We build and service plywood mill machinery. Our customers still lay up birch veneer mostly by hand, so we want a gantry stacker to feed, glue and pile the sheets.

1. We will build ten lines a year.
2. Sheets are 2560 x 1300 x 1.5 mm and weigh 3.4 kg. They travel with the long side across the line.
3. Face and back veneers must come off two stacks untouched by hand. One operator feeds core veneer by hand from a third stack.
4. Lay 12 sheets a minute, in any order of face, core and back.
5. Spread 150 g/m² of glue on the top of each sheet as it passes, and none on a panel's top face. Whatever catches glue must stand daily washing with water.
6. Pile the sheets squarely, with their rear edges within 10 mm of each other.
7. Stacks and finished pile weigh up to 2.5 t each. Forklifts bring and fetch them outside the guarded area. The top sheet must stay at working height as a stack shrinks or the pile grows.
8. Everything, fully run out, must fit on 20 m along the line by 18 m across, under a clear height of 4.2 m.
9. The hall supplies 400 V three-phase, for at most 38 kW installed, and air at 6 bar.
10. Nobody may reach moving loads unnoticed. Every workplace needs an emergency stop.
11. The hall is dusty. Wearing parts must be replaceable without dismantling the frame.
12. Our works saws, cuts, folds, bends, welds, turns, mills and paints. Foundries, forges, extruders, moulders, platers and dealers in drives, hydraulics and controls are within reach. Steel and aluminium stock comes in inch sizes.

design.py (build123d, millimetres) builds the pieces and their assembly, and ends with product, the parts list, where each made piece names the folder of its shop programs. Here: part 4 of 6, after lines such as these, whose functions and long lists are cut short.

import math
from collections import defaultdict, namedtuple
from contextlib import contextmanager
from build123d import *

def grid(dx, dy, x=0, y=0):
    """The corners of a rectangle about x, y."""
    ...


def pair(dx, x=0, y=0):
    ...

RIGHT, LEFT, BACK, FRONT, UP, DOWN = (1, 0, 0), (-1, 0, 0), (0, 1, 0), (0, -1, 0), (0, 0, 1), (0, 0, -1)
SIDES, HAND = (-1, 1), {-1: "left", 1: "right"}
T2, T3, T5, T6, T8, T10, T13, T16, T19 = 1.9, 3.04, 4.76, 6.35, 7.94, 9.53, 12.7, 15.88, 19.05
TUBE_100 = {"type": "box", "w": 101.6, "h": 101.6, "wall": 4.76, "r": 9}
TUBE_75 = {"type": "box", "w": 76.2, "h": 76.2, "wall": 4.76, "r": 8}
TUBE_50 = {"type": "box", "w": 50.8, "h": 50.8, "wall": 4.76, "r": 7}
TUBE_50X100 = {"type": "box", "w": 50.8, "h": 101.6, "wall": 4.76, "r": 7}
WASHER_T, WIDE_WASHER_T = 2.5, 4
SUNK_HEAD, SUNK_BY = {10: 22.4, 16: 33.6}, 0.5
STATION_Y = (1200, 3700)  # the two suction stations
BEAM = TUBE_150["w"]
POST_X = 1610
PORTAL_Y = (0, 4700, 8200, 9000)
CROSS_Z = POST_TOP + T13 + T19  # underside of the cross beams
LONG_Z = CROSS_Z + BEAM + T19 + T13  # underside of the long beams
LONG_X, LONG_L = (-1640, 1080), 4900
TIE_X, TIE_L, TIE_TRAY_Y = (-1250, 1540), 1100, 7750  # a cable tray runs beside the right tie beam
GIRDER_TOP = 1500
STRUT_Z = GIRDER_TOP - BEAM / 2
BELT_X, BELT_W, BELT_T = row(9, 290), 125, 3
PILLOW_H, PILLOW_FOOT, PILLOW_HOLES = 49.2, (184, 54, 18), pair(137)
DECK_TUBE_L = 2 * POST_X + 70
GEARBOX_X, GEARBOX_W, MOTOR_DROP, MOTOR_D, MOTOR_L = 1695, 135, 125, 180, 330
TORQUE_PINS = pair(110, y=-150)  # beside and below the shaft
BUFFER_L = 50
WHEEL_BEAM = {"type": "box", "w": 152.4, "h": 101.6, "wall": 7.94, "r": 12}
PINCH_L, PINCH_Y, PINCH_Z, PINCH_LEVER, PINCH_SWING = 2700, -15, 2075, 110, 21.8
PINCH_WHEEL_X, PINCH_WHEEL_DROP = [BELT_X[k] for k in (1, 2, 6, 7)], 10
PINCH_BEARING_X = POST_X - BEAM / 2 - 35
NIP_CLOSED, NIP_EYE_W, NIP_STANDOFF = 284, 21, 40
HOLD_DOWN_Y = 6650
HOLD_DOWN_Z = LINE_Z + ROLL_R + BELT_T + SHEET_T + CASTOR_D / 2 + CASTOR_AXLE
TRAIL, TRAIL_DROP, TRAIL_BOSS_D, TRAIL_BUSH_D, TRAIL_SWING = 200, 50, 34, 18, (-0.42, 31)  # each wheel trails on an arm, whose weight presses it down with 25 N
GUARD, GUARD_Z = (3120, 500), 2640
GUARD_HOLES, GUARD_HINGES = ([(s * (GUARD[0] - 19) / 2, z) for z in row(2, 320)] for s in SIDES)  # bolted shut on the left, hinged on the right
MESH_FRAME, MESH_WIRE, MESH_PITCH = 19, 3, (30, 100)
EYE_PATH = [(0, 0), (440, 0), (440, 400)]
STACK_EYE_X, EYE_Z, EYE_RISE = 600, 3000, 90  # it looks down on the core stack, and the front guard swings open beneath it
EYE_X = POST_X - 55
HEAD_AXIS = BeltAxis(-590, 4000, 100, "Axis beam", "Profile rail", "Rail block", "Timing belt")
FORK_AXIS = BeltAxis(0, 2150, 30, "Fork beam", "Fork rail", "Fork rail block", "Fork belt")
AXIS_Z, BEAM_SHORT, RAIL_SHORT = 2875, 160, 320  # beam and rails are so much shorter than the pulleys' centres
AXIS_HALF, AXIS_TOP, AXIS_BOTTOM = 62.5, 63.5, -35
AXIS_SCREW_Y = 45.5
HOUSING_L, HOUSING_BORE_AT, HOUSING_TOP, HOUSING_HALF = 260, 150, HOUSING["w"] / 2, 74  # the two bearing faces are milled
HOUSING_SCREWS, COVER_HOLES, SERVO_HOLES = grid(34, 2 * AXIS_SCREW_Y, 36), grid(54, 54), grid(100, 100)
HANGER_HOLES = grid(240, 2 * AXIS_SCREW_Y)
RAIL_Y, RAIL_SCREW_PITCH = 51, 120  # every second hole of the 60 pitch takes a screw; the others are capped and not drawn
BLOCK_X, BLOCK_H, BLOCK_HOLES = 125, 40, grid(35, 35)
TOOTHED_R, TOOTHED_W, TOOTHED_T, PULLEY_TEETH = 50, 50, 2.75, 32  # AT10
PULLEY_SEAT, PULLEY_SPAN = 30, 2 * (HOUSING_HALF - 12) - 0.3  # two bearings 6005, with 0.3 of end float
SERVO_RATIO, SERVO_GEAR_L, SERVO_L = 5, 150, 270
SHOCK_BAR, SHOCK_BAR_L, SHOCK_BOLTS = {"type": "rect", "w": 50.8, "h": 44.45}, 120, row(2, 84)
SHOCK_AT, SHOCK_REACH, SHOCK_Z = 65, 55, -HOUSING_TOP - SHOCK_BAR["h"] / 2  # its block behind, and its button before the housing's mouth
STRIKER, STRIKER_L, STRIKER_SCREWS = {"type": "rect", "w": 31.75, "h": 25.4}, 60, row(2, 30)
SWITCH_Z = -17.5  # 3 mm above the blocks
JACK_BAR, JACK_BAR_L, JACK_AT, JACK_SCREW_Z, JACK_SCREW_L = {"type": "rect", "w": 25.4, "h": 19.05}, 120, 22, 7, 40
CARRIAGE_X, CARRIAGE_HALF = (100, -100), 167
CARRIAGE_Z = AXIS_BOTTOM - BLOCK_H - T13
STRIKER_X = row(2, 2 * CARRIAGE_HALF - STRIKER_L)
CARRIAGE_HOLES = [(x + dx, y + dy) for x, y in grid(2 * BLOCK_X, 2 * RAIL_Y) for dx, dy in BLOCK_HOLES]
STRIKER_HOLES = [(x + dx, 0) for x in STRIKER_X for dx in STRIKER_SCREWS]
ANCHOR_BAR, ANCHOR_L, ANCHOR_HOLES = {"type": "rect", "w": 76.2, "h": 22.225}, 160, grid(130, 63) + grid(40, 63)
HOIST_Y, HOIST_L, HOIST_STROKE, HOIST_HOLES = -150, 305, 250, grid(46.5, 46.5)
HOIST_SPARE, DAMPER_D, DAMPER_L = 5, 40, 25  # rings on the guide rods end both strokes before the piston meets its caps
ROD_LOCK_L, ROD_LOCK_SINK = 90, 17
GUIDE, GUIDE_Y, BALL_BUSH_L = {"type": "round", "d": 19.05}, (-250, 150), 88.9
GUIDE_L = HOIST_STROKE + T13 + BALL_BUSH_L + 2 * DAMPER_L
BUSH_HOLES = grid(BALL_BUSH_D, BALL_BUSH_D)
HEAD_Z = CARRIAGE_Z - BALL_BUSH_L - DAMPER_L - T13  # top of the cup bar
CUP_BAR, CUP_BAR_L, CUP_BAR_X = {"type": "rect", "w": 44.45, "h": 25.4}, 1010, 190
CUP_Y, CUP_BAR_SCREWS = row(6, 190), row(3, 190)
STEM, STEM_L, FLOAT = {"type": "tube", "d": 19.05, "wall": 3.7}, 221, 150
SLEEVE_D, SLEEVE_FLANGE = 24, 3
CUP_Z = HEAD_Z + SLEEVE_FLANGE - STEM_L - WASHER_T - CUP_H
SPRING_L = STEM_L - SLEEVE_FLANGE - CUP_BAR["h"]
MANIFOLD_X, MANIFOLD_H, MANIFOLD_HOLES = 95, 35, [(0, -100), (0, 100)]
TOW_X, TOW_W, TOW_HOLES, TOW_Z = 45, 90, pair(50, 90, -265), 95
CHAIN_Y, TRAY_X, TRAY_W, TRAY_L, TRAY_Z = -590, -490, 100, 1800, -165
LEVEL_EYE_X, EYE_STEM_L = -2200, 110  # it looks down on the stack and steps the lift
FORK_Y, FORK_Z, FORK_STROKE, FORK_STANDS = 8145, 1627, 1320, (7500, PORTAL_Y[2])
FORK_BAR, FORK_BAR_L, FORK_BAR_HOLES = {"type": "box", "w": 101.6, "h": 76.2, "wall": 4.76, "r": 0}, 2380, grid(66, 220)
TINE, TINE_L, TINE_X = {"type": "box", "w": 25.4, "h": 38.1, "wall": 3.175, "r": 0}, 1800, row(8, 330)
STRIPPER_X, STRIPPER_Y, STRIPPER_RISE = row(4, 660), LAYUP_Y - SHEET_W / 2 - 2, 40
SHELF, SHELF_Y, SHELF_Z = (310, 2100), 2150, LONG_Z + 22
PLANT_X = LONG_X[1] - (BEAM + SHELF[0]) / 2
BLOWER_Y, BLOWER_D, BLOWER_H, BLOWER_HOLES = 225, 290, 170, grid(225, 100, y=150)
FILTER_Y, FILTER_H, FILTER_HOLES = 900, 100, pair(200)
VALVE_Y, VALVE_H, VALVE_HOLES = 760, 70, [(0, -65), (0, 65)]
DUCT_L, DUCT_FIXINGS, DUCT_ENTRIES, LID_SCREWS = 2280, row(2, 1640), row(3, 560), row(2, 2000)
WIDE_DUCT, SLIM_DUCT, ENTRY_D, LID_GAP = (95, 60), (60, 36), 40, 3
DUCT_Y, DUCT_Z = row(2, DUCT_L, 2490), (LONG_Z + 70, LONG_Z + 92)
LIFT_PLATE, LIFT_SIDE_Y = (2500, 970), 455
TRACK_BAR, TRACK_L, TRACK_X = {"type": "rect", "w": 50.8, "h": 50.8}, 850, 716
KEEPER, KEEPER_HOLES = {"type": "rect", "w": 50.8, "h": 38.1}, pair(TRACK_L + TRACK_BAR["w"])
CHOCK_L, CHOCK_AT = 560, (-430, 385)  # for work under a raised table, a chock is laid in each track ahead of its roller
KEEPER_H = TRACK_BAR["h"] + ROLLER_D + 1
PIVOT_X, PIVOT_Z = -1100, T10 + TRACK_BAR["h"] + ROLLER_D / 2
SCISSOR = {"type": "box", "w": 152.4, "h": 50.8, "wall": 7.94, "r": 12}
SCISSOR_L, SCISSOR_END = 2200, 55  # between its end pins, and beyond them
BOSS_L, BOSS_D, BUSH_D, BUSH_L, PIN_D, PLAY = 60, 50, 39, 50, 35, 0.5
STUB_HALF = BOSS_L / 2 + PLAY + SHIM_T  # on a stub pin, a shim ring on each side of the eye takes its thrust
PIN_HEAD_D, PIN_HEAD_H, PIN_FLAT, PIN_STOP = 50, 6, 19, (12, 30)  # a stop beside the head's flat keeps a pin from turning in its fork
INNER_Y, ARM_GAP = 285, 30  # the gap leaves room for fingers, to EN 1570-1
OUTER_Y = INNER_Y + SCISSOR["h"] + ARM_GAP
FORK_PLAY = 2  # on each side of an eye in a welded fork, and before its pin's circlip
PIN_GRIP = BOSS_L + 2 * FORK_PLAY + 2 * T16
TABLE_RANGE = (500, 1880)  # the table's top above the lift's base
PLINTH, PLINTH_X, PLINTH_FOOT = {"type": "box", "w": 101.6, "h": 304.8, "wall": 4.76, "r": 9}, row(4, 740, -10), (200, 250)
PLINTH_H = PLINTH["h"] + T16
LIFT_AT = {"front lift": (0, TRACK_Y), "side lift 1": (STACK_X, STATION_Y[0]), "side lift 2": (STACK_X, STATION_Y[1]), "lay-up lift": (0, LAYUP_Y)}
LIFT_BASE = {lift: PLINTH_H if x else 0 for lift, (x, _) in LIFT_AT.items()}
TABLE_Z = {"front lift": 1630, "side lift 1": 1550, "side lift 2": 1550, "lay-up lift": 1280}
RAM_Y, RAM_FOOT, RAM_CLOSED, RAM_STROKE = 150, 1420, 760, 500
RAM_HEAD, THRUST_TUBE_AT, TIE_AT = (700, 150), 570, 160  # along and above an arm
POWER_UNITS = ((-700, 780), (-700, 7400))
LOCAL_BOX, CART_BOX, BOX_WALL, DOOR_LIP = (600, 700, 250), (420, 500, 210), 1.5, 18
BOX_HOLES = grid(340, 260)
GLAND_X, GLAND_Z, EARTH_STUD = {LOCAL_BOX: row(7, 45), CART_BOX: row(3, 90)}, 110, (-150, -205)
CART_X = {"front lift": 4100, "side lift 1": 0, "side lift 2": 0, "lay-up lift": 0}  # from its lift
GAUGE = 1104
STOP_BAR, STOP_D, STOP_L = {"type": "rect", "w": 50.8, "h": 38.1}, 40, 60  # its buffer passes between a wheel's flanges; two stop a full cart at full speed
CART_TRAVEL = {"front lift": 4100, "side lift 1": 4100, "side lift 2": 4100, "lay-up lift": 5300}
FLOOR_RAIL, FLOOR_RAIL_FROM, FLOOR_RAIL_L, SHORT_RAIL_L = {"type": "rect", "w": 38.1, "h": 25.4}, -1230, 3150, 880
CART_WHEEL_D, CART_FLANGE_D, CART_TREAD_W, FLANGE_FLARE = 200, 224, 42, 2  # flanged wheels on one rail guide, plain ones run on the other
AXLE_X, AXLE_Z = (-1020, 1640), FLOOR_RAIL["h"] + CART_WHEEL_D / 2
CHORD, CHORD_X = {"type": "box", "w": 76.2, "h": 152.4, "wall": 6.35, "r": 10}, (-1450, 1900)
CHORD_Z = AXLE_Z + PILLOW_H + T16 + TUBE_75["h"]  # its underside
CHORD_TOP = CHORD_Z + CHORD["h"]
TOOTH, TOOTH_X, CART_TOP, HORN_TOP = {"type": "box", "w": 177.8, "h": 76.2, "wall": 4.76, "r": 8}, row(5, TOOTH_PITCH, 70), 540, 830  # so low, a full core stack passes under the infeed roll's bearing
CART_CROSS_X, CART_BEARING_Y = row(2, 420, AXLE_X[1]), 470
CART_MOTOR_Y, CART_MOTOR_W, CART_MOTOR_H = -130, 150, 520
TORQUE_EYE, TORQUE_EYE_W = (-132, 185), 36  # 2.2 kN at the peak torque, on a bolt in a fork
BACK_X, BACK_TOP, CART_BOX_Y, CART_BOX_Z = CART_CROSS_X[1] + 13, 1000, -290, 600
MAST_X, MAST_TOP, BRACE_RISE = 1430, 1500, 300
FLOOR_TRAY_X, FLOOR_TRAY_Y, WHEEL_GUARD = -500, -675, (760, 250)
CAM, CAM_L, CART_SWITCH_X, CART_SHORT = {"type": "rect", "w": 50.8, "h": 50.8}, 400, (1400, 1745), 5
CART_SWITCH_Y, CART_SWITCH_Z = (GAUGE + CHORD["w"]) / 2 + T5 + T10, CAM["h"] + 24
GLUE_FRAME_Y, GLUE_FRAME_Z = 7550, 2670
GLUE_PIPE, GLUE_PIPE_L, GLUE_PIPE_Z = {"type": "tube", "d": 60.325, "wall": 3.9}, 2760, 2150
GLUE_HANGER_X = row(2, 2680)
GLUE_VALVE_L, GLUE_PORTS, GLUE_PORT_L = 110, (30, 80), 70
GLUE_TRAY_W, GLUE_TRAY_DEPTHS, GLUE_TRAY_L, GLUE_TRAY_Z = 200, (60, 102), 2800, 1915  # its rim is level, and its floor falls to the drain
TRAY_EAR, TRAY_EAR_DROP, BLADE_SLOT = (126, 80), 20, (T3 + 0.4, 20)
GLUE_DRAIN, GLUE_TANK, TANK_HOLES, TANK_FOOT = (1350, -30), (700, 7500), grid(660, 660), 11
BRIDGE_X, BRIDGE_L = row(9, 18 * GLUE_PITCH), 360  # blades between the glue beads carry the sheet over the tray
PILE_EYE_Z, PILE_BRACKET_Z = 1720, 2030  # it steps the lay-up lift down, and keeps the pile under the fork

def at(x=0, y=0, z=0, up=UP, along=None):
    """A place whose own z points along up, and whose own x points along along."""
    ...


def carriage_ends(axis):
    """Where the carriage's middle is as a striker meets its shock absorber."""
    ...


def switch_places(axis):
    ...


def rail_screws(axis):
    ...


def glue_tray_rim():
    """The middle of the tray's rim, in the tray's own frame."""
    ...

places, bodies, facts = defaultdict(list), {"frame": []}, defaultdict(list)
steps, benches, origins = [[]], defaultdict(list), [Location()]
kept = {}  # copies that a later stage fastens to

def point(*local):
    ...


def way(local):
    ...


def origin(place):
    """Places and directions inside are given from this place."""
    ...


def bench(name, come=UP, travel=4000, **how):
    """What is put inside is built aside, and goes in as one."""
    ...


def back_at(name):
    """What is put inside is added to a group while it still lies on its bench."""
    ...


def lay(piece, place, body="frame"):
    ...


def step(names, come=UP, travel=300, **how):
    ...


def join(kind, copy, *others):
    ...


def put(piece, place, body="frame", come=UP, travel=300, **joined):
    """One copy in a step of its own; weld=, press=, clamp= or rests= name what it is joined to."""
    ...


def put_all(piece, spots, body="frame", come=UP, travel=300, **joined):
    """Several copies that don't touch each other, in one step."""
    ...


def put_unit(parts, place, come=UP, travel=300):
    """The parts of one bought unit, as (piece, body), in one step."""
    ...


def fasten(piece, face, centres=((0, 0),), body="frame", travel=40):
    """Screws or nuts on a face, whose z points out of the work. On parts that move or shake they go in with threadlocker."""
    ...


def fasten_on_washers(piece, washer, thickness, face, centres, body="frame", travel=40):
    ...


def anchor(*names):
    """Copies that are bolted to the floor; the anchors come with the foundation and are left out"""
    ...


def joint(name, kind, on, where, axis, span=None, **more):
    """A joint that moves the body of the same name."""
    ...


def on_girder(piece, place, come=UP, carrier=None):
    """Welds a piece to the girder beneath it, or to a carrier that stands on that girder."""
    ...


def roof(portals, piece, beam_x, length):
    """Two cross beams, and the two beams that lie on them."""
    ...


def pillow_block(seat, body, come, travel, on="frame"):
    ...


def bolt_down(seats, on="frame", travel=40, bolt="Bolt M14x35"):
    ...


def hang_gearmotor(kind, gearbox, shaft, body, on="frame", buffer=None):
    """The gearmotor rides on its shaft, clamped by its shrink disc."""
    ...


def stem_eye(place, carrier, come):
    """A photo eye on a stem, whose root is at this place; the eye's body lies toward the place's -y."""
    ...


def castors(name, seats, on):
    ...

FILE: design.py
def erect_pinch():
    pin_y, foot_z = PINCH_Y + PINCH_LEVER, PINCH_Z - NIP_CLOSED
    seats = [at(s * PINCH_BEARING_X, PINCH_Y, PINCH_Z - PILLOW_H, UP, (0, s, 0)) for s in SIDES]
    for s, seat in zip(SIDES, seats):
        put("Bearing pad", seat * Pos(0, 0, -T16), come=FRONT, weld=kept["post", 0, s])
        lug = put("Nip lug", at(s * (PINCH_L + T10) / 2 - T10 / 2, pin_y, foot_z, RIGHT), come=FRONT, travel=600, weld=kept["strut", 0])
        put("Nip pin", at(s * (PINCH_L / 2 + T10), pin_y, foot_z, (s, 0, 0)), come=(s, 0, 0), travel=600, weld=lug)
    with bench("pinch beam", FRONT, 800):
        beam = put("Pinch beam", at(-PINCH_L / 2, PINCH_Y, PINCH_Z, RIGHT, UP), "pinch")
        for s in SIDES:
            lever = put("Pinch lever", at(s * (PINCH_L + T10) / 2 - T10 / 2, PINCH_Y, PINCH_Z, RIGHT), "pinch", (s, 0, 0), weld=beam)
            for piece, y in (("Pinch stub", PINCH_Y), ("Nip pin", pin_y)):
                put(piece, at(s * (PINCH_L / 2 + T10), y, PINCH_Z, (s, 0, 0)), "pinch", (s, 0, 0), weld=lever)
        for s, seat in zip(SIDES, seats):
            pillow_block(seat, "pinch", (s, 0, 0), 150)
        castors("pinch", [at(x, PINCH_Y - WHEEL_BEAM["h"] / 2, PINCH_Z - PINCH_WHEEL_DROP, FRONT, UP) for x in PINCH_WHEEL_X], "pinch")
    bolt_down(seats, travel=500)
    # The swing ends with the wheels on a sheet over the tail roll; 9 mm of stroke are left to press it.
    joint("pinch", "hinge", "frame", (0, PINCH_Y, PINCH_Z), RIGHT, (0, PINCH_SWING))
    for s in SIDES:
        barrel, rod = f"{HAND[s]} nip cylinder", f"{HAND[s]} nip rod"
        x = s * (PINCH_L / 2 + T10 + NIP_STANDOFF + NIP_EYE_W / 2 + 0.2)
        unit = [lay(piece, at(x, pin_y, foot_z), body) for piece, body in (("Nip cylinder", barrel), ("Nip cylinder rod", rod))]
        step(unit, path=[[s * 38, 0, 0], [0, 50, 0], [0, 0, -900]])
        put_all("Circlip 16", [at(x + s * (NIP_EYE_W / 2 + 0.25), pin_y, foot_z, (s, 0, 0))], come=(s, 0, 0), travel=30)
        put_all("Circlip 16", [at(x + s * (NIP_EYE_W / 2 + 0.25), pin_y, PINCH_Z, (s, 0, 0))], "pinch", (s, 0, 0), 30)
        joint(barrel, "hinge", "frame", (x, pin_y, foot_z), RIGHT)
        joint(rod, "slide", barrel, (x, pin_y, PINCH_Z), UP, (0, 50))
        facts["loops"].append({"between": [rod, "pinch"], "at": [x, pin_y, PINCH_Z], "axis": RIGHT})
    facts["drives"].append({"joint": "pinch", "by": unit, "rated": 180, "peak": 250, "speed": 110})


def erect_hold_down():
    y, z, arms = HOLD_DOWN_Y - TRAIL, HOLD_DOWN_Z + T16 / 2, [f"hold-down arm {k + 1}" for k in range(len(BELT_X))]
    legs = [on_girder("Hold down leg", at(s * POST_X, y, GIRDER_TOP)) for s in SIDES]
    with bench("hold-down beam"):
        beam = put("Hold down beam", at(-DECK_TUBE_L / 2, y, z + TRAIL_DROP + WHEEL_BEAM["h"] / 2, RIGHT, FRONT), weld=legs)
        for arm, x in zip(arms, BELT_X):
            eye = at(x - NIP_EYE_W / 2, y, z, RIGHT)
            root = eye * Pos(0, 0, -NIP_STANDOFF - 0.2)
            put("Nip pin", root, come=RIGHT, travel=100, weld=put("Hold down lug", root * Pos(0, 0, -T10), come=DOWN, weld=beam))
            with bench(arm, RIGHT, 100):
                sleeve = put("Trailing boss", eye, arm)
                put("Trailing arm", at(x, y, HOLD_DOWN_Z, UP, BACK), arm, BACK, weld=sleeve)
                put("Trailing bush", eye * Pos(0, 0, 0.5), arm, RIGHT, press=sleeve)
            put("Circlip 16", eye * Pos(0, 0, NIP_EYE_W + 0.25), come=RIGHT, travel=30)
            joint(arm, "hinge", "frame", (x, y, z), RIGHT, TRAIL_SWING, holds_by="load")
            castors(arm, [at(x, HOLD_DOWN_Y, HOLD_DOWN_Z, DOWN, BACK)], arm)


def erect_gearmotors():
    for drive, shaft, y, z, side in kept["drive shafts"]:
        gearbox = kept["gearbox", drive] = at(side * GEARBOX_X, y, z, (side, 0, 0), (0, side, 0))
        tab = gearbox * at(*TORQUE_PINS[side > 0], -BUFFER_L - T10, UP, (side, 0, 0))
        if y < PORTAL_Y[-1]:
            on_girder("Torque tab", tab, (side, 0, 0), kept["stand", y, side])
        else:
            put("Torque tab", tab, come=(side, 0, 0), weld=kept["stand", y, side])
        unit = hang_gearmotor("Gearmotor", gearbox, shaft, drive, buffer=TORQUE_PINS[side > 0])
        fasten("Lock nut M10", tab * Rot(180, 0, 0))
        facts["drives"].append({"joint": drive, "by": unit, "rated": 52, "peak": 105, "speed": 1200, "brake": True})


def erect_roof():
    roof((0, 1), "Long beam", LONG_X, LONG_L)
    roof((2, 3), "Tie beam", TIE_X, TIE_L)
    put("Chain tray", at(TIE_X[1] - (BEAM + TRAY_W) / 2, TIE_TRAY_Y, LONG_Z + BEAM - 60, BACK, LEFT), come=LEFT, weld=kept["Tie beam", 1])
    face = at(0, -BEAM / 2, GUARD_Z, FRONT)
    put_all("Guard pad", [face * Pos(*spot) for spot in GUARD_HOLES], come=FRONT, weld=kept["post", 0, -1])
    hinges = put_all("Guard hinge", [face * Pos(*spot) for spot in GUARD_HINGES], come=FRONT, weld=kept["post", 0, 1])
    put("Front guard", face * Pos(0, 0, T13), come=FRONT, weld=hinges)
    fasten("Bolt M8x30", face * Pos(0, 0, T13 + MESH_FRAME), GUARD_HOLES)


def erect_stack_eye():
    """It steps the front lift, and goes in after it, because the lift is let down past it."""
    pad = put("Bracket pad", at(STACK_EYE_X, -BEAM / 2, EYE_Z, FRONT), come=FRONT, weld=kept["cross beam", 0])
    bracket = put("Photo eye bracket", at(STACK_EYE_X, -BEAM / 2, EYE_Z, LEFT, FRONT), come=FRONT, weld=pad)
    kept["stack eye"] = at(STACK_EYE_X, -BEAM / 2 - EYE_PATH[1][0], EYE_Z + EYE_RISE, DOWN, LEFT)
    put("Photo eye", kept["stack eye"], come=UP, travel=400, clamp=bracket)


def pulley_end(name, axis, s):
    """A housing with its pulley, slid over one end of the beam; the right one carries the servo."""
    body, x = f"{name} {'pulley' if s > 0 else 'idler'}", axis.middle + s * axis.centres / 2
    mouth = x - s * HOUSING_BORE_AT
    with bench(body + " housing", (s, 0, 0), 200):
        housing = put("Servo housing" if s > 0 else "Idler housing", at(mouth, 0, 0, (s, 0, 0), UP))
        pulley = put("Timing pulley", at(x, 0, 0, BACK), body, (s, 0, 0))
        shaft = put("Servo shaft" if s > 0 else "Idler shaft", at(x, 0, 0, BACK), body, BACK)
        join("clamp", pulley, shaft)
        for e in SIDES:
            outer, inner = put_unit([("Bearing 6005 outer ring", "frame"), ("Bearing 6005 inner ring", body)], at(x, e * PULLEY_SPAN / 2, 0, (0, e, 0)), (0, e, 0))
            join("press", inner, shaft)
            face = at(x, e * HOUSING_HALF, 0, (0, e, 0), (-e, 0, 0))
            if min(s, e) < 0:
                put("Bearing cover", face, come=(0, e, 0))
                fasten("Screw M6x12", face * Pos(0, 0, T3), COVER_HOLES)
            else:
                parts = [("Servo gearbox", "frame"), ("Servo planet carrier", body), ("Servo stator", "frame"), ("Servo rotor", f"{name} rotor")]
                kept["servo", name], kept["servo face", name] = put_unit(parts, face, BACK), origins[-1] * face
                join("clamp", kept["servo", name][1], shaft)
                fasten("Screw M6x20", face * Pos(0, 0, 10), SERVO_HOLES)
        put("Shock block", at(mouth + s * SHOCK_AT, SHOCK_BAR_L / 2, SHOCK_Z, FRONT), come=DOWN)
        fasten("Bolt M10x60", at(mouth + s * SHOCK_AT, 0, SHOCK_Z - SHOCK_BAR["h"] / 2, DOWN), [(0, y) for y in SHOCK_BOLTS], travel=70)
        buffer = put("Shock absorber", at(mouth + s * (SHOCK_AT - SHOCK_BAR["w"] / 2), 0, SHOCK_Z, (-s, 0, 0)), come=(-s, 0, 0))
    fasten_on_washers("Screw M8x30", "Wide washer", WIDE_WASHER_T, at(mouth, 0, HOUSING_TOP, UP, (s, 0, 0)), HOUSING_SCREWS)
    if s < 0:
        put("Jack block", at(mouth + JACK_AT, JACK_BAR_L / 2, AXIS_TOP + JACK_BAR["h"] / 2, FRONT))
        fasten("Screw M8x30", at(mouth + JACK_AT, 0, AXIS_TOP + JACK_BAR["h"], UP, BACK), pair(2 * AXIS_SCREW_Y))
        fasten("Jack screw", at(mouth + JACK_SCREW_L, 0, AXIS_TOP + JACK_SCREW_Z, RIGHT))
    joint(body, "hinge", "frame", (x, 0, 0), FRONT)
    return housing, pulley, buffer


def cup_stem(head, k, y, bar):
    body, foot = f"{head} stem {k + 1}", HEAD_Z + SLEEVE_FLANGE - STEM_L
    on_axis = lambda z, up=UP: at(CUP_BAR_X, y, z, up)
    bush = put("Stem bush", on_axis(HEAD_Z, DOWN), head, press=bar)
    put("Cup stem", on_axis(foot), body)
    upper = put("Stem washer", on_axis(foot + STEM_L), body)
    put("Stem fitting", on_axis(foot + STEM_L + WASHER_T), body)
    spring = put("Stem spring", on_axis(foot), body, DOWN)
    lower = put("Stem washer", on_axis(foot - WASHER_T), body, DOWN)
    _, cup = put_unit([("Suction cup fitting", body), ("Suction cup", body)], on_axis(foot - WASHER_T), DOWN)
    joint(body, "slide", head, (CUP_BAR_X, y, HEAD_Z), UP, (0, FLOAT))
    facts["stops"] += [{"joint": body, "at": 0, "between": [upper, bush]}, {"joint": body, "at": FLOAT, "between": [lower, bush]}]
    facts["springs"].append({"copy": spring, "from": [body, point(CUP_BAR_X, y, foot)], "to": [head, point(CUP_BAR_X, y, foot + SPRING_L)]})
    return {"on": cup, "at": point(CUP_BAR_X, y, CUP_Z), "payload_kg": 3.4}


def screw_carriage(travel):
    """Screws a carriage's plate to its blocks and its belt clamp, and the strikers to it."""
    fasten("Screw M6x20", at(0, 0, CARRIAGE_Z, DOWN), CARRIAGE_HOLES, travel)
    fasten("Screw M6x45", at(0, 0, CARRIAGE_Z, DOWN), ANCHOR_HOLES, travel, 60)
    strikers = put_all("Striker", [at(x - STRIKER_L / 2, 0, CARRIAGE_Z - STRIKER["h"] / 2, RIGHT) for x in STRIKER_X], travel, DOWN)
    fasten("Screw M8x35", at(0, 0, CARRIAGE_Z - STRIKER["h"], DOWN), STRIKER_HOLES, travel)
    return strikers


def fork_carriage(name):
    travel, under = f"{name} travel", CARRIAGE_Z - FORK_BAR["h"]
    with bench(f"{name} carriage", DOWN, 600):
        put("Fork plate", at(0, 0, CARRIAGE_Z), travel)
        put("Belt anchor", at(-ANCHOR_L / 2, 0, CARRIAGE_Z + T13 + ANCHOR_BAR["h"] / 2, RIGHT), travel)
    strikers = screw_carriage(travel)
    with bench(name, DOWN, 600):
        bar = put("Fork bar", at(0, FORK_BAR_L / 2, under + FORK_BAR["h"] / 2, FRONT), travel)
        put_all("Tine", [at(-FORK_BAR["w"] / 2, y, under + TINE["h"] / 2, LEFT) for y in TINE_X], travel, LEFT, weld=bar)
    fasten("Screw M10x16", at(0, 0, CARRIAGE_Z - FORK_BAR["wall"], DOWN), FORK_BAR_HOLES, travel, 120)
    return strikers


def head_carriage(name):
    """The carriage with its suction head, hung on the four blocks; x counts from its middle."""
    travel, head, top = f"{name} travel", f"{name} lift", CARRIAGE_Z + T13
    with bench(f"{name} carriage", DOWN, 600):
        base = put("Carriage plate", at(0, 0, CARRIAGE_Z), travel)
        put("Belt anchor", at(-ANCHOR_L / 2, 0, top + ANCHOR_BAR["h"] / 2, RIGHT), travel)
        hoist = put_unit([("Hoist cylinder", travel), ("Hoist cylinder rod", head)], at(0, HOIST_Y, top))
        put("Rod lock", at(0, HOIST_Y, CARRIAGE_Z, DOWN), travel, DOWN)
        fasten("Screw M8x100", at(0, HOIST_Y, CARRIAGE_Z - ROD_LOCK_L + ROD_LOCK_SINK, DOWN), HOIST_HOLES, travel, 130)
        for y in GUIDE_Y:
            bush = put("Ball bush", at(0, y, CARRIAGE_Z, DOWN), travel, DOWN)
            fasten("Screw M5x20", at(0, y, CARRIAGE_Z - 8, DOWN), BUSH_HOLES, travel, 100)
        put("Tow arm", at(TOW_X, 0, 0, RIGHT), travel)
        fasten("Screw M8x16", at(0, 0, top + T5), TOW_HOLES, travel)
    strikers = screw_carriage(travel)
    with bench(f"{name} suction head", DOWN, 600):
        bar = put("Cup bar", at(CUP_BAR_X, -CUP_BAR_L / 2, HEAD_Z - CUP_BAR["h"] / 2, BACK), head)
        put("Head plate", at(0, 0, HEAD_Z), head)
        fasten("Screw M8x25", at(CUP_BAR_X, 0, HEAD_Z + T13), [(0, y) for y in CUP_BAR_SCREWS], head)
        cups = [cup_stem(head, k, y, bar) for k, y in enumerate(CUP_Y)]
        put("Vacuum manifold", at(MANIFOLD_X, 0, HEAD_Z + T13), head)
        fasten("Screw M6x45", at(MANIFOLD_X, 0, HEAD_Z + T13 + MANIFOLD_H), MANIFOLD_HOLES, head, 60)
        rods = put_all("Guide rod", [at(0, y, HEAD_Z + T13) for y in GUIDE_Y], head)
        fasten("Screw M10x25", at(0, 0, HEAD_Z, DOWN), [(0, -y) for y in GUIDE_Y], head)
        for y, rod in zip(GUIDE_Y, rods):
            lower = put("Damper ring", at(0, y, HEAD_Z + T13), head, travel=450, press=rod)
    for y, rod in zip(GUIDE_Y, rods):
        end = at(0, y, HEAD_Z + T13 + GUIDE_L)
        upper = put("Damper ring", end * Pos(0, 0, -DAMPER_L), head, press=rod)
        fasten_on_washers("Screw M10x16", "Stop disc", T5, end, [(0, 0)], head)
    fasten("Screw M10x25", at(0, HOIST_Y, HEAD_Z, DOWN), body=head)
    joint(head, "slide", travel, (0, HOIST_Y, CARRIAGE_Z), UP, (-HOIST_STROKE, 0))
    facts["stops"] += [{"joint": head, "at": -HOIST_STROKE, "between": [upper, base]}, {"joint": head, "at": 0, "between": [lower, bush]}]
    # The brake is the rod lock. At 250 mbar six cups hold 240 N, and drag with 115 N where a sheet needs 37.
    facts["drives"].append({"joint": head, "by": hoist, "rated": 700, "peak": 990, "speed": 800, "brake": True})
    facts["tools"].append(cups[2])
    return strikers


def belt_axis(name, axis, x, carriage, speed):
    travel = f"{name} travel"
    put(axis.beam, at(axis.middle - (axis.centres - BEAM_SHORT) / 2, 0, 0, RIGHT))
    for y in (-RAIL_Y, RAIL_Y):
        put(axis.rail, at(axis.middle, y, AXIS_BOTTOM, DOWN), come=DOWN)
        fasten("Screw M6x25", at(axis.middle, y, AXIS_BOTTOM - 13, DOWN), [(spot, 0) for spot in rail_screws(axis)])
    put_all(axis.block, [at(x + dx, y, AXIS_BOTTOM, DOWN) for dx, y in grid(2 * BLOCK_X, 2 * RAIL_Y)], travel, RIGHT, 2000)
    ends = [pulley_end(name, axis, s) for s in SIDES]
    clamp = put("Belt clamp", at(x, 0, CARRIAGE_Z + T13 + ANCHOR_BAR["h"]), travel, DOWN)
    belt = lay(axis.belt, at(axis.middle))
    step([belt], in_place="threaded")
    for s, (housing, _, _) in zip(SIDES, ends):
        put("Housing cap", at(axis.middle + s * (axis.centres / 2 + HOUSING_L - HOUSING_BORE_AT), 0, 0, (s, 0, 0)), come=(s, 0, 0), press=housing)
    kept["switches", name] = [origins[-1] * at(spot, AXIS_HALF, SWITCH_Z, BACK) for spot in switch_places(axis)]
    for spot in switch_places(axis):
        put("Limit switch", at(spot, AXIS_HALF, SWITCH_Z, BACK), come=BACK)
        fasten("Screw M6x20", at(spot, AXIS_HALF + 12, SWITCH_Z, BACK), pair(24))
    joint(travel, "slide", "frame", (x, 0, CARRIAGE_Z), RIGHT, [end - x for end in carriage_ends(axis)])
    with origin(at(x)):
        strikers = carriage(name)
    _, output, stator, rotor = kept["servo", name]
    (_, idler, _), (_, pulley, _) = ends
    joint(f"{name} rotor", "hinge", "frame", (axis.middle + axis.centres / 2, HOUSING_HALF + SERVO_GEAR_L, 0), FRONT)
    facts["stops"] += [{"joint": travel, "at": end - x, "between": [striker, buffer]} for end, striker, (_, _, buffer) in zip(carriage_ends(axis), strikers, ends)]
    facts["couples"] += [{"follows": f"{name} pulley", "drive": travel, "ratio": 360 / (10 * PULLEY_TEETH), "between": [pulley, clamp], "belt": belt},
                         {"follows": f"{name} idler", "drive": f"{name} pulley", "between": [idler, pulley], "belt": belt},
                         {"follows": f"{name} rotor", "drive": f"{name} pulley", "ratio": SERVO_RATIO, "between": [rotor, output], "unit": True}]
    facts["drives"].append({"joint": travel, "by": [stator, rotor], "rated": 880, "peak": 2200, "speed": speed, "brake": True})


def erect_gantry():
    for k, y in enumerate(STATION_Y):
        with origin(at(0, y, AXIS_Z)):
            droppers = []
            for s, x in zip(SIDES, LONG_X):
                with back_at(f"{HAND[s]} long beam"):
                    hanger = put("Axis hanger", at(x, 0, AXIS_TOP + T13), come=DOWN, weld=kept["Long beam", s])
                    put("Hanger foot", at(x, 0, AXIS_TOP), come=DOWN, weld=hanger)
                    droppers.append(put("Tray hanger", at(x, CHAIN_Y - (TRAY_W + TUBE_50["h"]) / 2, TRAY_Z), come=DOWN, weld=kept["Long beam", s]))
            kept["tray hanger", k] = droppers[1]
            left = put("Chain tray", at(TRAY_X - TRAY_L, CHAIN_Y, TRAY_Z, RIGHT), come=BACK, weld=droppers[0])
            put("Chain tray", at(TRAY_X, CHAIN_Y, TRAY_Z, RIGHT), come=BACK, weld=[droppers[1], left])
            kept["level eye", k] = stem_eye(at(LEVEL_EYE_X, CHAIN_Y, TRAY_Z, DOWN, LEFT), left, DOWN)
            with bench(f"axis {k + 1}", DOWN, 100):
                belt_axis(f"head {k + 1}", HEAD_AXIS, CARRIAGE_X[k], head_carriage, 3000)
            for x in LONG_X:
                aside = [[0, 300 * SIDES[k], 0], [0, 0, 1000]]  # clear of the blower shelf
                step([lay("Wide washer", at(x + dx, dy, AXIS_TOP + T13)) for dx, dy in HANGER_HOLES], path=aside)
                step([lay("Screw M8x30", at(x + dx, dy, AXIS_TOP + T13 + WIDE_WASHER_T)) for dx, dy in HANGER_HOLES], path=[[0, 0, 40], *aside])


def erect_fork():
    struts = put("Portal strut", at(BEAM / 2 - POST_X, FORK_STANDS[0], STRUT_Z, RIGHT), weld=[kept["girder", 1, s] for s in SIDES]), kept["strut", 2]
    with origin(at(0, FORK_Y, FORK_Z, DOWN, FRONT)):
        feet = [at(FORK_Y - y, 0, AXIS_TOP + T13) for y in FORK_STANDS]
        for foot, strut in zip(feet, struts):
            put("Fork foot", foot * Pos(0, 0, -T13), come=DOWN, weld=put("Fork stand", foot, come=DOWN, weld=strut))
        with bench("fork axis", path=[[0, 0, 100], [0, 4000, 0]]):
            belt_axis("fork", FORK_AXIS, -FORK_STROKE / 2, fork_carriage, 1500)
        for foot in feet:
            fasten_on_washers("Screw M8x30", "Wide washer", WIDE_WASHER_T, foot, HANGER_HOLES)
    put_all("Stripper", [at(x - T8 / 2, PORTAL_Y[-1] + TUBE_100["w"] / 2, STRUT_Z, RIGHT) for x in STRIPPER_X], come=UP, weld=kept["strut", 3])


def shut_duct(lid, size, seat, length=DUCT_L, screws=LID_SCREWS):
    cover = put(lid, seat * Pos(-0.5, size[1] + T2 + LID_GAP, -length / 2) * Rot(0, 0, 180), come=tuple(Plane(seat).y_dir), travel=40)
    fasten("Lid screw", seat * at(size[0] / 2 + T2, size[1] - 10, 0, RIGHT), [(0, z) for z in screws], travel=20)
    return cover


def cable_duct(kind, lid, size, seat, fixings, entries, screw="Bolt M8x12"):
    """seat: the middle of the duct's back, with z along the duct and y toward its open side."""
    trunk = put(kind, seat * Pos(0, 0, -DUCT_L / 2), come=tuple(Plane(seat).y_dir))
    fasten(screw, seat * at(0, T2, 0, BACK), fixings, travel=150)
    cover = shut_duct(lid, size, seat)
    wide = lid == "Loom lid"
    for grommet, spots in (("Loom grommet", entries[:wide]), ("Duct grommet", entries[wide:])):
        if spots:
            join("press", cover, *fasten(grommet, seat * at(0, size[1] + LID_GAP + T2, 0, BACK), spots, travel=20))
    return trunk


def beam_duct(kind, size, seat, beam, group):
    with back_at(group):
        put_all("Duct pad", [seat * at(0, -T13, z, BACK, UP) for z in DUCT_FIXINGS], come=tuple(Plane(seat).y_dir), weld=beam)
    cable_duct(kind, kind + " lid", size, seat, [(0, z) for z in DUCT_FIXINGS], [(0, z) for z in DUCT_ENTRIES if size == WIDE_DUCT])


def junction_box(face, carrier, group):
    outward = tuple(Plane(face).z_dir)
    with back_at(group):
        put("Valve pad", face, come=outward, weld=carrier)
    put("Junction box", face * Pos(0, 0, T13), come=outward)
    fasten("Screw M8x16", face * Pos(0, 0, T13 + 5), VALVE_HOLES, travel=200)


def erect_vacuum():
    hanger_y = STATION_Y[1] + CHAIN_Y - (TRAY_W + TUBE_50["h"]) / 2
    junction_box(at(LONG_X[1], hanger_y - TUBE_50["h"] / 2, LONG_Z - 140, FRONT, UP), kept["tray hanger", 1], "right long beam")
    junction_box(at(POST_X - 200, GLUE_FRAME_Y - TUBE_100["w"] / 2, GLUE_FRAME_Z + 40, FRONT, UP), kept["glue frame"], "glue frame")
    beam, top = kept["Long beam", 1], LONG_Z + BEAM
    with back_at("right long beam"):
        put("Blower shelf", at(PLANT_X, SHELF_Y, SHELF_Z - T8), come=LEFT, weld=beam)
        put_all("Valve pad", [at(LONG_X[1], SHELF_Y + s * VALVE_Y, top) for s in SIDES], weld=beam)
    for s in SIDES:
        for piece, x, y, z, holes in (("Blower", PLANT_X, BLOWER_Y, SHELF_Z, BLOWER_HOLES), ("Vacuum filter", PLANT_X, FILTER_Y, SHELF_Z, FILTER_HOLES),
                                      ("Vacuum valve", LONG_X[1], VALVE_Y, top + T13, VALVE_HOLES)):
            seat = at(x, SHELF_Y + s * y, z, UP, (s, 0, 0))
            put(piece, seat)
            fasten("Screw M8x16", seat * Pos(0, 0, 5), holes)
    for s, x, z, kind, size in zip(SIDES, LONG_X, DUCT_Z, ("Slim duct", "Wide duct"), (SLIM_DUCT, WIDE_DUCT)):
        for y in DUCT_Y:
            beam_duct(kind, size, at(x + BEAM / 2 + T13, y, z, BACK, UP), kept["Long beam", s], f"{HAND[s]} long beam")
    seat = at(sum(LONG_X) / 2, PORTAL_Y[1] - BEAM / 2 - T13, CROSS_Z + BEAM / 2, RIGHT, UP)
    beam_duct("Slim duct", SLIM_DUCT, seat, kept["cross beam", 1], "cross beam 2")


def pin_stop(place, cheek, body):
    """place: that of the pin."""
    put("Pin stop", place * Pos(PIN_FLAT + 0.3 + PIN_STOP[0] / 2, 0, -PIN_GRIP / 2 - T6), body, tuple(-Plane(place).z_dir), 20, weld=cheek)


def lift_frame(body, lugs, track_y, plinth=()):
    """Base and table are alike but for their forks and the table's middle tube; the table is turned over. lugs: the middle of each fork."""
    sheet = put("Lift plate", at(), body, weld=plinth)
    for x, y in lugs:
        d = 1 if x < 0 else -1
        cheeks = [at(x, y + e * (BOSS_L / 2 + FORK_PLAY + T16 / 2) + d * T16 / 2, PIVOT_Z, (0, -d, 0), (d, 0, 0)) for e in SIDES]
        cheeks = put_all("Base web" if body == "frame" else "Pivot lug", cheeks, body, weld=sheet)
        pin_stop(at(x, y, PIVOT_Z, BACK if y > 0 else FRONT), cheeks[y < 0], body)
    put_all("Roller track", [at(TRACK_X - TRACK_L / 2, s * track_y, T10 + TRACK_BAR["h"] / 2, RIGHT) for s in SIDES], body, weld=sheet)
    put_all("Keeper post", [at(TRACK_X + x, s * track_y, T10) for x, _ in KEEPER_HOLES for s in SIDES], body, weld=sheet)
    sides = put_all("Lift side", [at(5 - LIFT_PLATE[0] / 2, s * LIFT_SIDE_Y, T10 + TUBE_50X100["h"] / 2, RIGHT) for s in SIDES], body, weld=sheet)
    ends = [at(e * (LIFT_PLATE[0] - TUBE_50["w"] - 10) / 2, TUBE_50X100["w"] / 2 - LIFT_SIDE_Y, T10 + TUBE_50["h"] / 2, BACK)
            for e in (SIDES if body == "frame" else (*SIDES, 0))]
    put_all("Lift end", ends, body, weld=[sheet, *sides])
    return sheet


def plinth_tube(x):
    feet = put_all("Plinth foot", [at(x, s * INNER_Y, -PLINTH_H) for s in SIDES])
    anchor(*feet)
    return put("Plinth tube", at(x, 5 - LIFT_PLATE[1] / 2, -PLINTH["h"] / 2, BACK), weld=feet)


def keepers(body, track_y):
    """Bars that shut the rollers into their tracks."""
    for s in SIDES:
        seat = at(TRACK_X, s * track_y, T10 + KEEPER_H)
        put("Roller keeper", seat * at(-TRACK_L / 2 - TRACK_BAR["w"], 0, KEEPER["h"] / 2, RIGHT), body, RIGHT, 1000)
        fasten("Keeper screw", seat * Pos(0, 0, KEEPER["h"] - SUNK_BY), KEEPER_HOLES, body, 70)

def pin(place, body, come=DOWN):
    """A headed pin through a fork, with its circlip on the side that the place's z points to. come: the way in for the shims beside the eye."""
    outward = Plane(place).z_dir
    put_all("Shim ring", [place * at(0, 0, e * (BOSS_L / 2 + FORK_PLAY), (0, 0, -e)) for e in SIDES], body, come)
    put("Pivot pin", place, body, tuple(-outward), 110)
    put("Shim ring", place * Pos(0, 0, PIN_GRIP / 2), body, tuple(outward), 12)
    put("Circlip 35", place * Pos(0, 0, PIN_GRIP / 2 + FORK_PLAY + 0.05), body, tuple(outward), 10)


def stub_pin(place, arm, body):
    put("Stub pin", place, body, tuple(Plane(place).z_dir), weld=arm)


def stub_shim(place, body, e):
    """e: -1 against the pin's shoulder, 1 under its circlip."""
    put("Shim ring", place * at(0, 0, e * STUB_HALF, (0, 0, -e)), body, tuple(Plane(place).z_dir), 50 - 30 * e)


def stub_clip(place, body):
    stub_shim(place, body, 1)
    put("Circlip 35", place * Pos(0, 0, STUB_HALF + 0.05), body, tuple(Plane(place).z_dir), 30)


def boss(place, arm, body):
    sleeve = put("Arm boss", place, body, tuple(Plane(place).z_dir), weld=arm)
    put("Pivot bush", place, body, tuple(Plane(place).z_dir), press=sleeve)


def roller(name, place, on):
    outward = tuple(Plane(place).z_dir)
    stub_shim(place, on, -1)
    with bench(name, outward, 150):
        put("Pivot bush", place, name, outward, press=put("Lift roller", place, name))
    stub_clip(place, on)
    joint(name, "hinge", on, place.position, BACK)


def ram_length(angle):
    return (Vector(*RAM_HEAD).rotate(Axis.Z, angle) - Vector(RAM_FOOT, 0)).length


def scissor_angle(table_z):
    return math.degrees(math.asin((table_z - 2 * PIVOT_Z) / SCISSOR_L))


def scissor_lift(name):
    inner, outer, table = name, f"{name} outer arms", f"{name} table"
    height = TABLE_Z[name] - LIFT_BASE[name]
    angle, top = scissor_angle(height), height - PIVOT_Z
    rising, falling = at(PIVOT_X, 0, PIVOT_Z) * Rot(0, -angle, 0), at(PIVOT_X, 0, top) * Rot(0, angle, 0)
    across = lambda arm, along, y, s, above=0: arm * at(along, y, above, (0, s, 0))
    forks = [(PIVOT_X, s * INNER_Y) for s in SIDES] + [(PIVOT_X + RAM_FOOT, s * RAM_Y) for s in SIDES]
    if LIFT_BASE[name]:
        base = lift_frame("frame", forks, INNER_Y, [plinth_tube(x) for x in PLINTH_X])
    else:
        base = anchor(lift_frame("frame", forks, INNER_Y))
    put_all("Service chock", [at(CHOCK_AT[0], s * CHOCK_AT[1], T10 + TRACK_BAR["h"] / 2, RIGHT) for s in SIDES], rests=base)
    joint(inner, "hinge", "frame", rising.position, FRONT, [scissor_angle(z) - angle for z in TABLE_RANGE])
    joint(outer, "hinge", inner, (rising * Pos(SCISSOR_L / 2, 0, 0)).position, BACK)
    joint(table, "hinge", outer, falling.position, FRONT)
    with bench(f"{name} scissors"):
        arms = put_all("Inner arm", [rising * at(-SCISSOR_END, s * INNER_Y, 0, RIGHT, UP) for s in SIDES], inner)
        thrust = put("Thrust tube", across(rising, THRUST_TUBE_AT, SCISSOR["h"] / 2 - INNER_Y, 1), inner, weld=arms)
        put("Inner tie", across(rising, SCISSOR_L - TIE_AT, SCISSOR["h"] / 2 - INNER_Y, 1), inner, weld=arms)
        lugs = [rising * at(0, s * RAM_Y + e * (BOSS_L / 2 + FORK_PLAY + T16 / 2) + T16 / 2, 0, FRONT) for s in SIDES for e in SIDES]
        lugs, outers = put_all("Thrust lug", lugs, inner, weld=thrust), []
        for s, arm, lug in zip(SIDES, arms, lugs[1:3]):
            pin_stop(across(rising, RAM_HEAD[0], s * RAM_Y, s, RAM_HEAD[1]), lug, inner)
            centre, upper, lower = across(rising, SCISSOR_L / 2, s * OUTER_Y, s), across(rising, SCISSOR_L, s * OUTER_Y, s), across(falling, SCISSOR_L, s * INNER_Y, -s)
            stub_pin(centre, arm, inner)
            stub_pin(upper, arm, inner)
            boss(across(rising, 0, s * INNER_Y, s), arm, inner)
            stub_shim(centre, inner, -1)
            with bench(f"{name} {HAND[s]} outer arm", (0, s, 0), 300):
                outers.append(put("Outer arm", falling * at(-SCISSOR_END, s * OUTER_Y, 0, RIGHT, UP), outer))
                stub_pin(lower, outers[-1], outer)
                for along in (0, SCISSOR_L / 2):
                    boss(across(falling, along, s * OUTER_Y, s), outers[-1], outer)
            stub_clip(centre, inner)
            roller(f"{name} upper {HAND[s]} roller", upper, inner)
            roller(f"{name} lower {HAND[s]} roller", lower, outer)
        put("Outer tie", across(falling, TIE_AT, SCISSOR["h"] / 2 - OUTER_Y, 1), outer, weld=outers)
    facts["loops"] += [{"between": [track, f"{name} {end} right roller"], "type": "slot", "at": point(*place.position), "axis": way(BACK), "along": way(RIGHT)}
                       for track, end, place in (("frame", "lower", lower), (table, "upper", upper))]
    keepers("frame", INNER_Y)
    for s in SIDES:
        pin(at(PIVOT_X, s * INNER_Y, PIVOT_Z, (0, s, 0)), "frame", UP)
        barrel, rod = f"{name} {HAND[s]} cylinder", f"{name} {HAND[s]} rod"
        foot, eye = at(PIVOT_X + RAM_FOOT, s * RAM_Y, PIVOT_Z, (0, s, 0)), across(rising, RAM_HEAD[0], s * RAM_Y, s, RAM_HEAD[1])
        heading, out = (eye.position - foot.position).normalized(), ram_length(angle) - RAM_CLOSED
        ram = at(*foot.position, tuple(heading.cross(Vector(FRONT))), tuple(heading))
        unit = [lay("Lift cylinder", ram, barrel), lay("Lift cylinder rod", ram * Pos(out, 0, 0), rod)]
        step(unit, tuple(Plane(ram).z_dir), 150)
        pin(foot, "frame", RIGHT)
        pin(eye, inner, tuple(heading))
        joint(barrel, "hinge", "frame", foot.position, BACK)
        joint(rod, "slide", barrel, eye.position, tuple(heading), (-out, RAM_STROKE - out))
        facts["loops"].append({"between": [rod, inner], "at": point(*eye.position), "axis": way(BACK)})
        kept["ram", name, s] = origins[-1] * ram
    with bench(table), origin(at(0, 0, height, DOWN)):
        kept["table", name] = lift_frame(table, [(PIVOT_X, s * OUTER_Y) for s in SIDES], OUTER_Y)
    with origin(at(0, 0, height, DOWN)):
        keepers(table, OUTER_Y)
    for s in SIDES:
        pin(at(PIVOT_X, s * OUTER_Y, top, (0, s, 0)), table)
    # Both cylinders at 160 and 180 bar, on their shortest lever of 0.4 m; 2.5 t need 153 bar there.
    facts["drives"].append({"joint": inner, "by": unit, "rated": 64000, "peak": 72000, "speed": 1.5, "brake": True})


def erect_power_units():
    anchor(*put_all("Hydraulic power unit", [at(*spot) for spot in POWER_UNITS], come=LEFT, travel=2500))


def erect_lifts():
    for name, spot in LIFT_AT.items():
        with origin(at(*spot, LIFT_BASE[name])), bench(name, LEFT if spot[0] else BACK if spot[1] > 0 else UP):
            scissor_lift(name)


def control_box(kind, size, seat, rails, body="frame"):
    """rails: the modules on the lower and on the upper rail, as (piece, place along it)."""
    outward = tuple(Plane(seat).z_dir)
    box = put(kind, seat, body, outward)
    wall, entries = seat * at(0, -size[1] / 2, GLAND_Z, FRONT), [(x, 0) for x in GLAND_X[size]]
    fasten("Cable gland", wall, entries, body)
    fasten("Gland nut", wall * at(0, 0, -BOX_WALL, DOWN), entries, body, 20)
    for (_, y), modules in zip(BOX_HOLES[:2], rails):
        rail = put("DIN rail", seat * Pos(0, y, BOX_WALL), body, outward)
        fasten("Screw M6x10", seat * Pos(0, 0, BOX_WALL + 1), [hole for hole in BOX_HOLES if hole[1] == y], body, 300)
        for piece, x in modules:
            put(piece, seat * Pos(x, y, BOX_WALL), body, outward, clamp=rail)
    put(kind + " door", seat * Pos(0, 0, size[2]), body, outward, clamp=box)  # hinged and locked; drawn shut, without its hinges


def cart_frame(cart, raised):
    """raised: the height of its lift's plinth."""
    middle, chords, caps = CHORD_Z + CHORD["h"] / 2, [], []
    for s in SIDES:
        y = s * GAUGE / 2
        chords.append(put("Cart chord", at(CHORD_X[0], y, middle, RIGHT), cart))
        for e, x in zip(SIDES, CHORD_X):
            put("Chord cap", at(x, y, middle, (e, 0, 0)), cart, (e, 0, 0), weld=chords[-1])
        for x in TOOTH_X:
            tooth = put("Tall cart tooth" if raised else "Cart tooth", at(x, y, CHORD_TOP, UP, (s, 0, 0)), cart, weld=chords[-1])
            caps.append(put("Tooth cap", at(x, y, CART_TOP + raised - T6), cart, weld=tooth))
        horn = put("Tall cart horn" if raised else "Cart horn", at(CHORD_X[0] + CHORD["h"] / 2, y, CHORD_TOP, UP, BACK), cart, weld=chords[-1])
        put("Chord cap", at(CHORD_X[0] + CHORD["h"] / 2, y, HORN_TOP + raised - T6, UP, BACK), cart, weld=horn)
        guard = at(CHORD_X[1] - WHEEL_GUARD[0] / 2, y + s * CHORD["w"] / 2, CHORD_Z + 40 - WHEEL_GUARD[1] / 2, (0, s, 0))
        skirt = put("Wheel guard", guard, cart, (0, s, 0), weld=chords[-1])
        seat = put("Wheel plate", at(AXLE_X[0], y, CHORD_Z - T16), cart, DOWN, weld=chords[-1])
        cheeks = [at(AXLE_X[0], y + e * (BOSS_L / 2 + FORK_PLAY + T16 / 2) + T16 / 2, AXLE_Z, FRONT) for e in SIDES]
        pin_stop(at(AXLE_X[0], y, AXLE_Z, (0, s, 0)), put_all("Wheel cheek", cheeks, cart, DOWN, weld=seat)[s < 0], cart)
    cross = put_all("Cart cross tube", [at(x, (CHORD["w"] - GAUGE) / 2, middle, BACK, LEFT) for x in CART_CROSS_X], cart, weld=chords)
    for s in SIDES:
        stringer = put("Axle stringer", at(CART_CROSS_X[0] - CHORD["w"] / 2, s * CART_BEARING_Y, CHORD_Z - TUBE_75["h"] / 2, RIGHT), cart, DOWN, weld=cross)
        put("Bearing pad", at(AXLE_X[1], s * CART_BEARING_Y, AXLE_Z + PILLOW_H), cart, DOWN, weld=stringer)
    uprights = put_all("Cart upright", [at(BACK_X, CART_BOX_Y + y, CHORD_TOP) for y, _ in BOX_HOLES[::2]], cart, weld=cross[1])
    for s, chord in zip(SIDES, chords):
        uprights.append(put("Cart upright", at(BACK_X, s * GAUGE / 2, CHORD_TOP), cart, weld=chord))
        put("Knee brace", at(BACK_X - TUBE_50["w"] / 2 - BRACE_RISE, s * GAUGE / 2, CHORD_TOP) * Rot(0, 45, 0), cart, weld=[chord, uprights[-1]])
    top = put("Cart top tube", at(BACK_X, -(GAUGE + TUBE_50["w"]) / 2, BACK_TOP - TUBE_50["h"] / 2, BACK), cart, weld=uprights)
    put("Cart handle", at(BACK_X + TUBE_50["w"] / 2, 0, BACK_TOP - TUBE_50["h"] / 2, UP, FRONT), cart, RIGHT, weld=top)
    put("Stack mast", at(MAST_X, -GAUGE / 2, CHORD_TOP), cart, weld=chords[0])
    for x in CART_SWITCH_X:
        switch = at(x, CART_SWITCH_Y, CART_SWITCH_Z, BACK)
        put("Switch pad", switch * Pos(0, 0, -T10), cart, BACK, weld=skirt)
        put("Limit switch", switch, cart, BACK)
        fasten("Screw M6x20", switch * Pos(0, 0, 12), pair(24), cart)
    kept["teeth", cart] = caps
    return cross


def cart_gear(cart, cross):
    axle, wheels = f"{cart} axle", {}
    for s in SIDES:
        name, hub = f"{cart} {HAND[s]} wheel", at(AXLE_X[0], s * GAUGE / 2, AXLE_Z, (0, s, 0))
        with bench(name, DOWN, 300):
            wheels[name] = put("Cart wheel" if s < 0 else "Plain wheel", hub, name)
            put("Pivot bush", hub, name, (0, s, 0), press=wheels[name])
        pin(hub, cart)
        joint(name, "hinge", cart, hub.position, BACK)
    seats = [at(AXLE_X[1], s * CART_BEARING_Y, AXLE_Z + PILLOW_H, DOWN, (s, 0, 0)) for s in SIDES]
    gearbox = at(AXLE_X[1], CART_MOTOR_Y, AXLE_Z, FRONT)
    with bench(axle, DOWN, 900):
        shaft = put("Cart axle", at(AXLE_X[1], -(GAUGE + BOSS_L) / 2, AXLE_Z, BACK), axle)
        motor = hang_gearmotor("Cart gearmotor", gearbox, shaft, axle, cart)
        for s, seat in zip(SIDES, seats):
            pillow_block(seat, axle, (0, s, 0), 200, cart)
            hub = at(AXLE_X[1], s * GAUGE / 2, AXLE_Z, (0, -s, 0))
            wheels[axle] = put("Driven wheel" if s < 0 else "Plain driven wheel", hub, axle, (0, s, 0), press=shaft)
    bolt_down(seats, cart)
    cheeks = [gearbox * at(*TORQUE_EYE, (CART_MOTOR_W + e * TORQUE_EYE_W) / 2, (0, 0, e)) for e in SIDES]
    for cheek in cheeks:
        put("Torque lug", cheek, cart, weld=cross[0])
    fasten("Bolt M10x70", cheeks[0] * Pos(0, 0, T10), body=cart, travel=80)
    fasten("Lock nut M10", cheeks[1] * Pos(0, 0, T10), body=cart)
    joint(axle, "hinge", cart, (AXLE_X[1], 0, AXLE_Z), BACK)
    facts["drives"].append({"joint": cart, "by": motor, "rated": 3400, "peak": 5000, "speed": 300, "brake": True})
    return wheels


def tray_start(travel):
    """The floor tray reaches as far as the energy chain's loop rolls."""
    return max(FLOOR_TRAY_X, AXLE_X[0] + travel + 170 - 2 * TRAY_L)


def rail_cart(cart, x, travel, raised):
    needed = AXLE_X[1] + travel + CART_WHEEL_D / 2 + STOP_L + STOP_BAR["h"] - FLOOR_RAIL_FROM
    lengths = [FLOOR_RAIL_L] * 2 + [SHORT_RAIL_L] * math.ceil((needed - 2 * FLOOR_RAIL_L) / SHORT_RAIL_L)
    starts, rails, buffers = [FLOOR_RAIL_FROM + sum(lengths[:k]) for k in range(len(lengths))], {}, {}
    for s in SIDES:
        rails[s] = [anchor(put("Floor rail" if k < 2 else "Short floor rail", at(start, s * GAUGE / 2, FLOOR_RAIL["h"] / 2, RIGHT), come=RIGHT, travel=9000))
                    for k, start in enumerate(starts)]
        for e, axle, rail in zip(SIDES, (AXLE_X[0], AXLE_X[1] + travel), (rails[s][0], rails[s][-1])):
            seat = at(axle + e * (CART_WHEEL_D / 2 + STOP_L + STOP_BAR["h"] / 2), s * GAUGE / 2, FLOOR_RAIL["h"], UP, (0, e, 0))
            put("Rail stop", seat, weld=rail)
            buffers[e] = put("End buffer", seat * at(0, STOP_BAR["h"] / 2, CART_WHEEL_D / 2, BACK), come=(-e, 0, 0))
    for k in range(2):
        anchor(put("Chain tray", at(tray_start(travel) + k * TRAY_L, FLOOR_TRAY_Y, 0, RIGHT)))
    for start in (CART_SWITCH_X[1] + CART_SHORT - CAM_L, CART_SWITCH_X[0] + travel - CART_SHORT):
        anchor(put("Slowing cam", at(start, CART_SWITCH_Y + 20, CAM["h"] / 2, RIGHT)))
    # The controller lets a loaded cart run in only when its lift is empty and down.
    joint(cart, "slide", "frame", (x, 0, AXLE_Z), RIGHT, (-x, travel - x), lifts_off=True)
    with origin(at(x)):
        with back_at(cart):
            wheels = cart_gear(cart, cart_frame(cart, raised))
            control_box("Cart box", CART_BOX, at(BACK_X + TUBE_50["w"] / 2, CART_BOX_Y, CART_BOX_Z, RIGHT), [[("Terminals", -90)], [("Inverter", 45)]], cart)
        kept["cart", cart] = origins[-1]
    steps[-1] += [{"group": cart, "steps": benches[cart]}, {"put": ["@" + cart], "path": [[0, 0, 140], way((300, 0, 0)), [0, 0, 300]]}]
    for e, end, wheel in zip(SIDES, (0, travel), list(wheels.values())[1:]):
        facts["stops"].append({"joint": cart, "at": end - x, "between": [wheel, buffers[e]]})
    for s, axle, (name, wheel) in zip((-1, 1, 1), (AXLE_X[0], *AXLE_X), wheels.items()):
        rail = rails[s][sum(x + axle > start for start in starts) - 1]
        facts["couples"].append({"follows": name, "drive": cart, "between": [wheel, rail], "friction": True})


def erect_carts():
    for lift, x in CART_X.items():
        spot = LIFT_AT[lift]
        with origin(at(*spot, along=LEFT if spot[0] else RIGHT)):
            rail_cart(lift.replace("lift", "cart"), x, CART_TRAVEL[lift], LIFT_BASE[lift])


def erect_glue_tray():
    y, under = PORTAL_Y[2], GLUE_TRAY_Z - TRAY_EAR_DROP - T5
    lying, pads = at(0, y, GLUE_TRAY_Z, RIGHT) * glue_tray_rim().inverse(), pair(2 * POST_X - BEAM - 40, y=y)
    with back_at("portal 3"):
        for s, spot in zip(SIDES, pads):
            put("Guard pad", at(*spot, under - T13), come=BACK, weld=kept["post", 2, s])
    with bench("glue tray", path=[[0, 0, 70], [0, 600, 0]]):
        tray = put("Glue tray", lying)
        for s, z, depth in zip(SIDES, (0, GLUE_TRAY_L), GLUE_TRAY_DEPTHS):
            end = put("Glue tray end", lying * at(0, depth - GLUE_TRAY_DEPTHS[1] / 2, z, (0, 0, s)), come=(s, 0, 0), weld=tray)
            root = max(abs((lying * Pos(0, depth - TRAY_EAR_DROP - drop, z + s * T3)).position.X) for drop in (0, T5))
            put("Tray ear", at(s * (root + TRAY_EAR[0] / 2), y, under, UP, (s, 0, 0)), come=(s, 0, 0), weld=end)
        put("Drain spigot", lying * at(GLUE_DRAIN[1], T3, GLUE_TRAY_L / 2 + GLUE_DRAIN[0], FRONT), come=tuple(-Plane(lying).y_dir), weld=tray)
        put_all("Bridge blade", [at(x - T3 / 2, y, GLUE_TRAY_Z, RIGHT) for x in BRIDGE_X], rests=tray)
    fasten("Screw M8x16", at(0, 0, under + T5), pads)


def erect_glue():
    y, posts = PORTAL_Y[2], [kept["post", 2, s] for s in SIDES]
    face, under = y - BEAM / 2, GLUE_FRAME_Z - TUBE_100["h"] / 2
    with back_at("portal 3"):
        strut = put("Portal strut", at(BEAM / 2 - POST_X, y, GLUE_FRAME_Z, RIGHT), come=BACK, weld=posts)
        put_all("Pipe hanger", [at(x - T16 / 2, y, GLUE_PIPE_Z, RIGHT) for x in GLUE_HANGER_X], come=BACK, weld=strut)
        with bench("glue pipe", path=[[0, 0, 62], [0, 600, 0]]):
            pipe = put("Glue pipe", at(-GLUE_PIPE_L / 2, y, GLUE_PIPE_Z, RIGHT))
            far, near = (at(s * GLUE_PIPE_L / 2, y, GLUE_PIPE_Z, (s, 0, 0)) for s in SIDES)
            put("Hose clip", far * Pos(0, 0, 17), come=LEFT, clamp=put("Pipe spigot", far, come=LEFT, weld=pipe))
            valve = put("Glue valve", near, come=RIGHT, weld=pipe)
            put_all("Hose clip", [near * at(GLUE_PORT_L - 23, 0, z, RIGHT) for z in GLUE_PORTS], come=BACK, clamp=valve)
        fasten("Set screw", at(0, y + GLUE_PIPE["d"] / 2 + 16, GLUE_PIPE_Z, BACK), [(x, 0) for x in GLUE_HANGER_X])
    with bench("glue frame", FRONT, 600):
        arms = [put("Glue frame arm", at(s * POST_X, face, GLUE_FRAME_Z, FRONT), weld=post) for s, post in zip(SIDES, posts)]
        kept["glue frame"] = put("Glue frame tube", at(TUBE_100["w"] / 2 - POST_X, GLUE_FRAME_Y, GLUE_FRAME_Z, RIGHT), weld=arms)
        for s, arm, post in zip(SIDES, arms, posts):
            put("Knee brace", at(s * POST_X, face - BRACE_RISE, under, DOWN, BACK) * Rot(0, 45, 0), come=DOWN, weld=[arm, post])
    with bench("glue skid", RIGHT, 2500):
        anchor(put("Glue skid", at(*GLUE_TANK)))
        put("Glue tank", at(*GLUE_TANK, T16))
        fasten("Bolt M10x25", at(*GLUE_TANK, T16 + TANK_FOOT), TANK_HOLES)


def erect_pile_eye():
    face = PORTAL_Y[-1] + BEAM / 2
    pad = put("Bracket pad", at(-EYE_X, face, PILE_BRACKET_Z, BACK), come=BACK, weld=kept["post", 3, -1])
    bracket = put("Photo eye bracket", at(-EYE_X, face, PILE_BRACKET_Z, LEFT, BACK), come=BACK, weld=pad)
    kept["pile eye"] = at(-EYE_X, face + EYE_PATH[1][0], PILE_EYE_Z)
    put("Photo eye", kept["pile eye"], come=DOWN, travel=150, clamp=bracket)
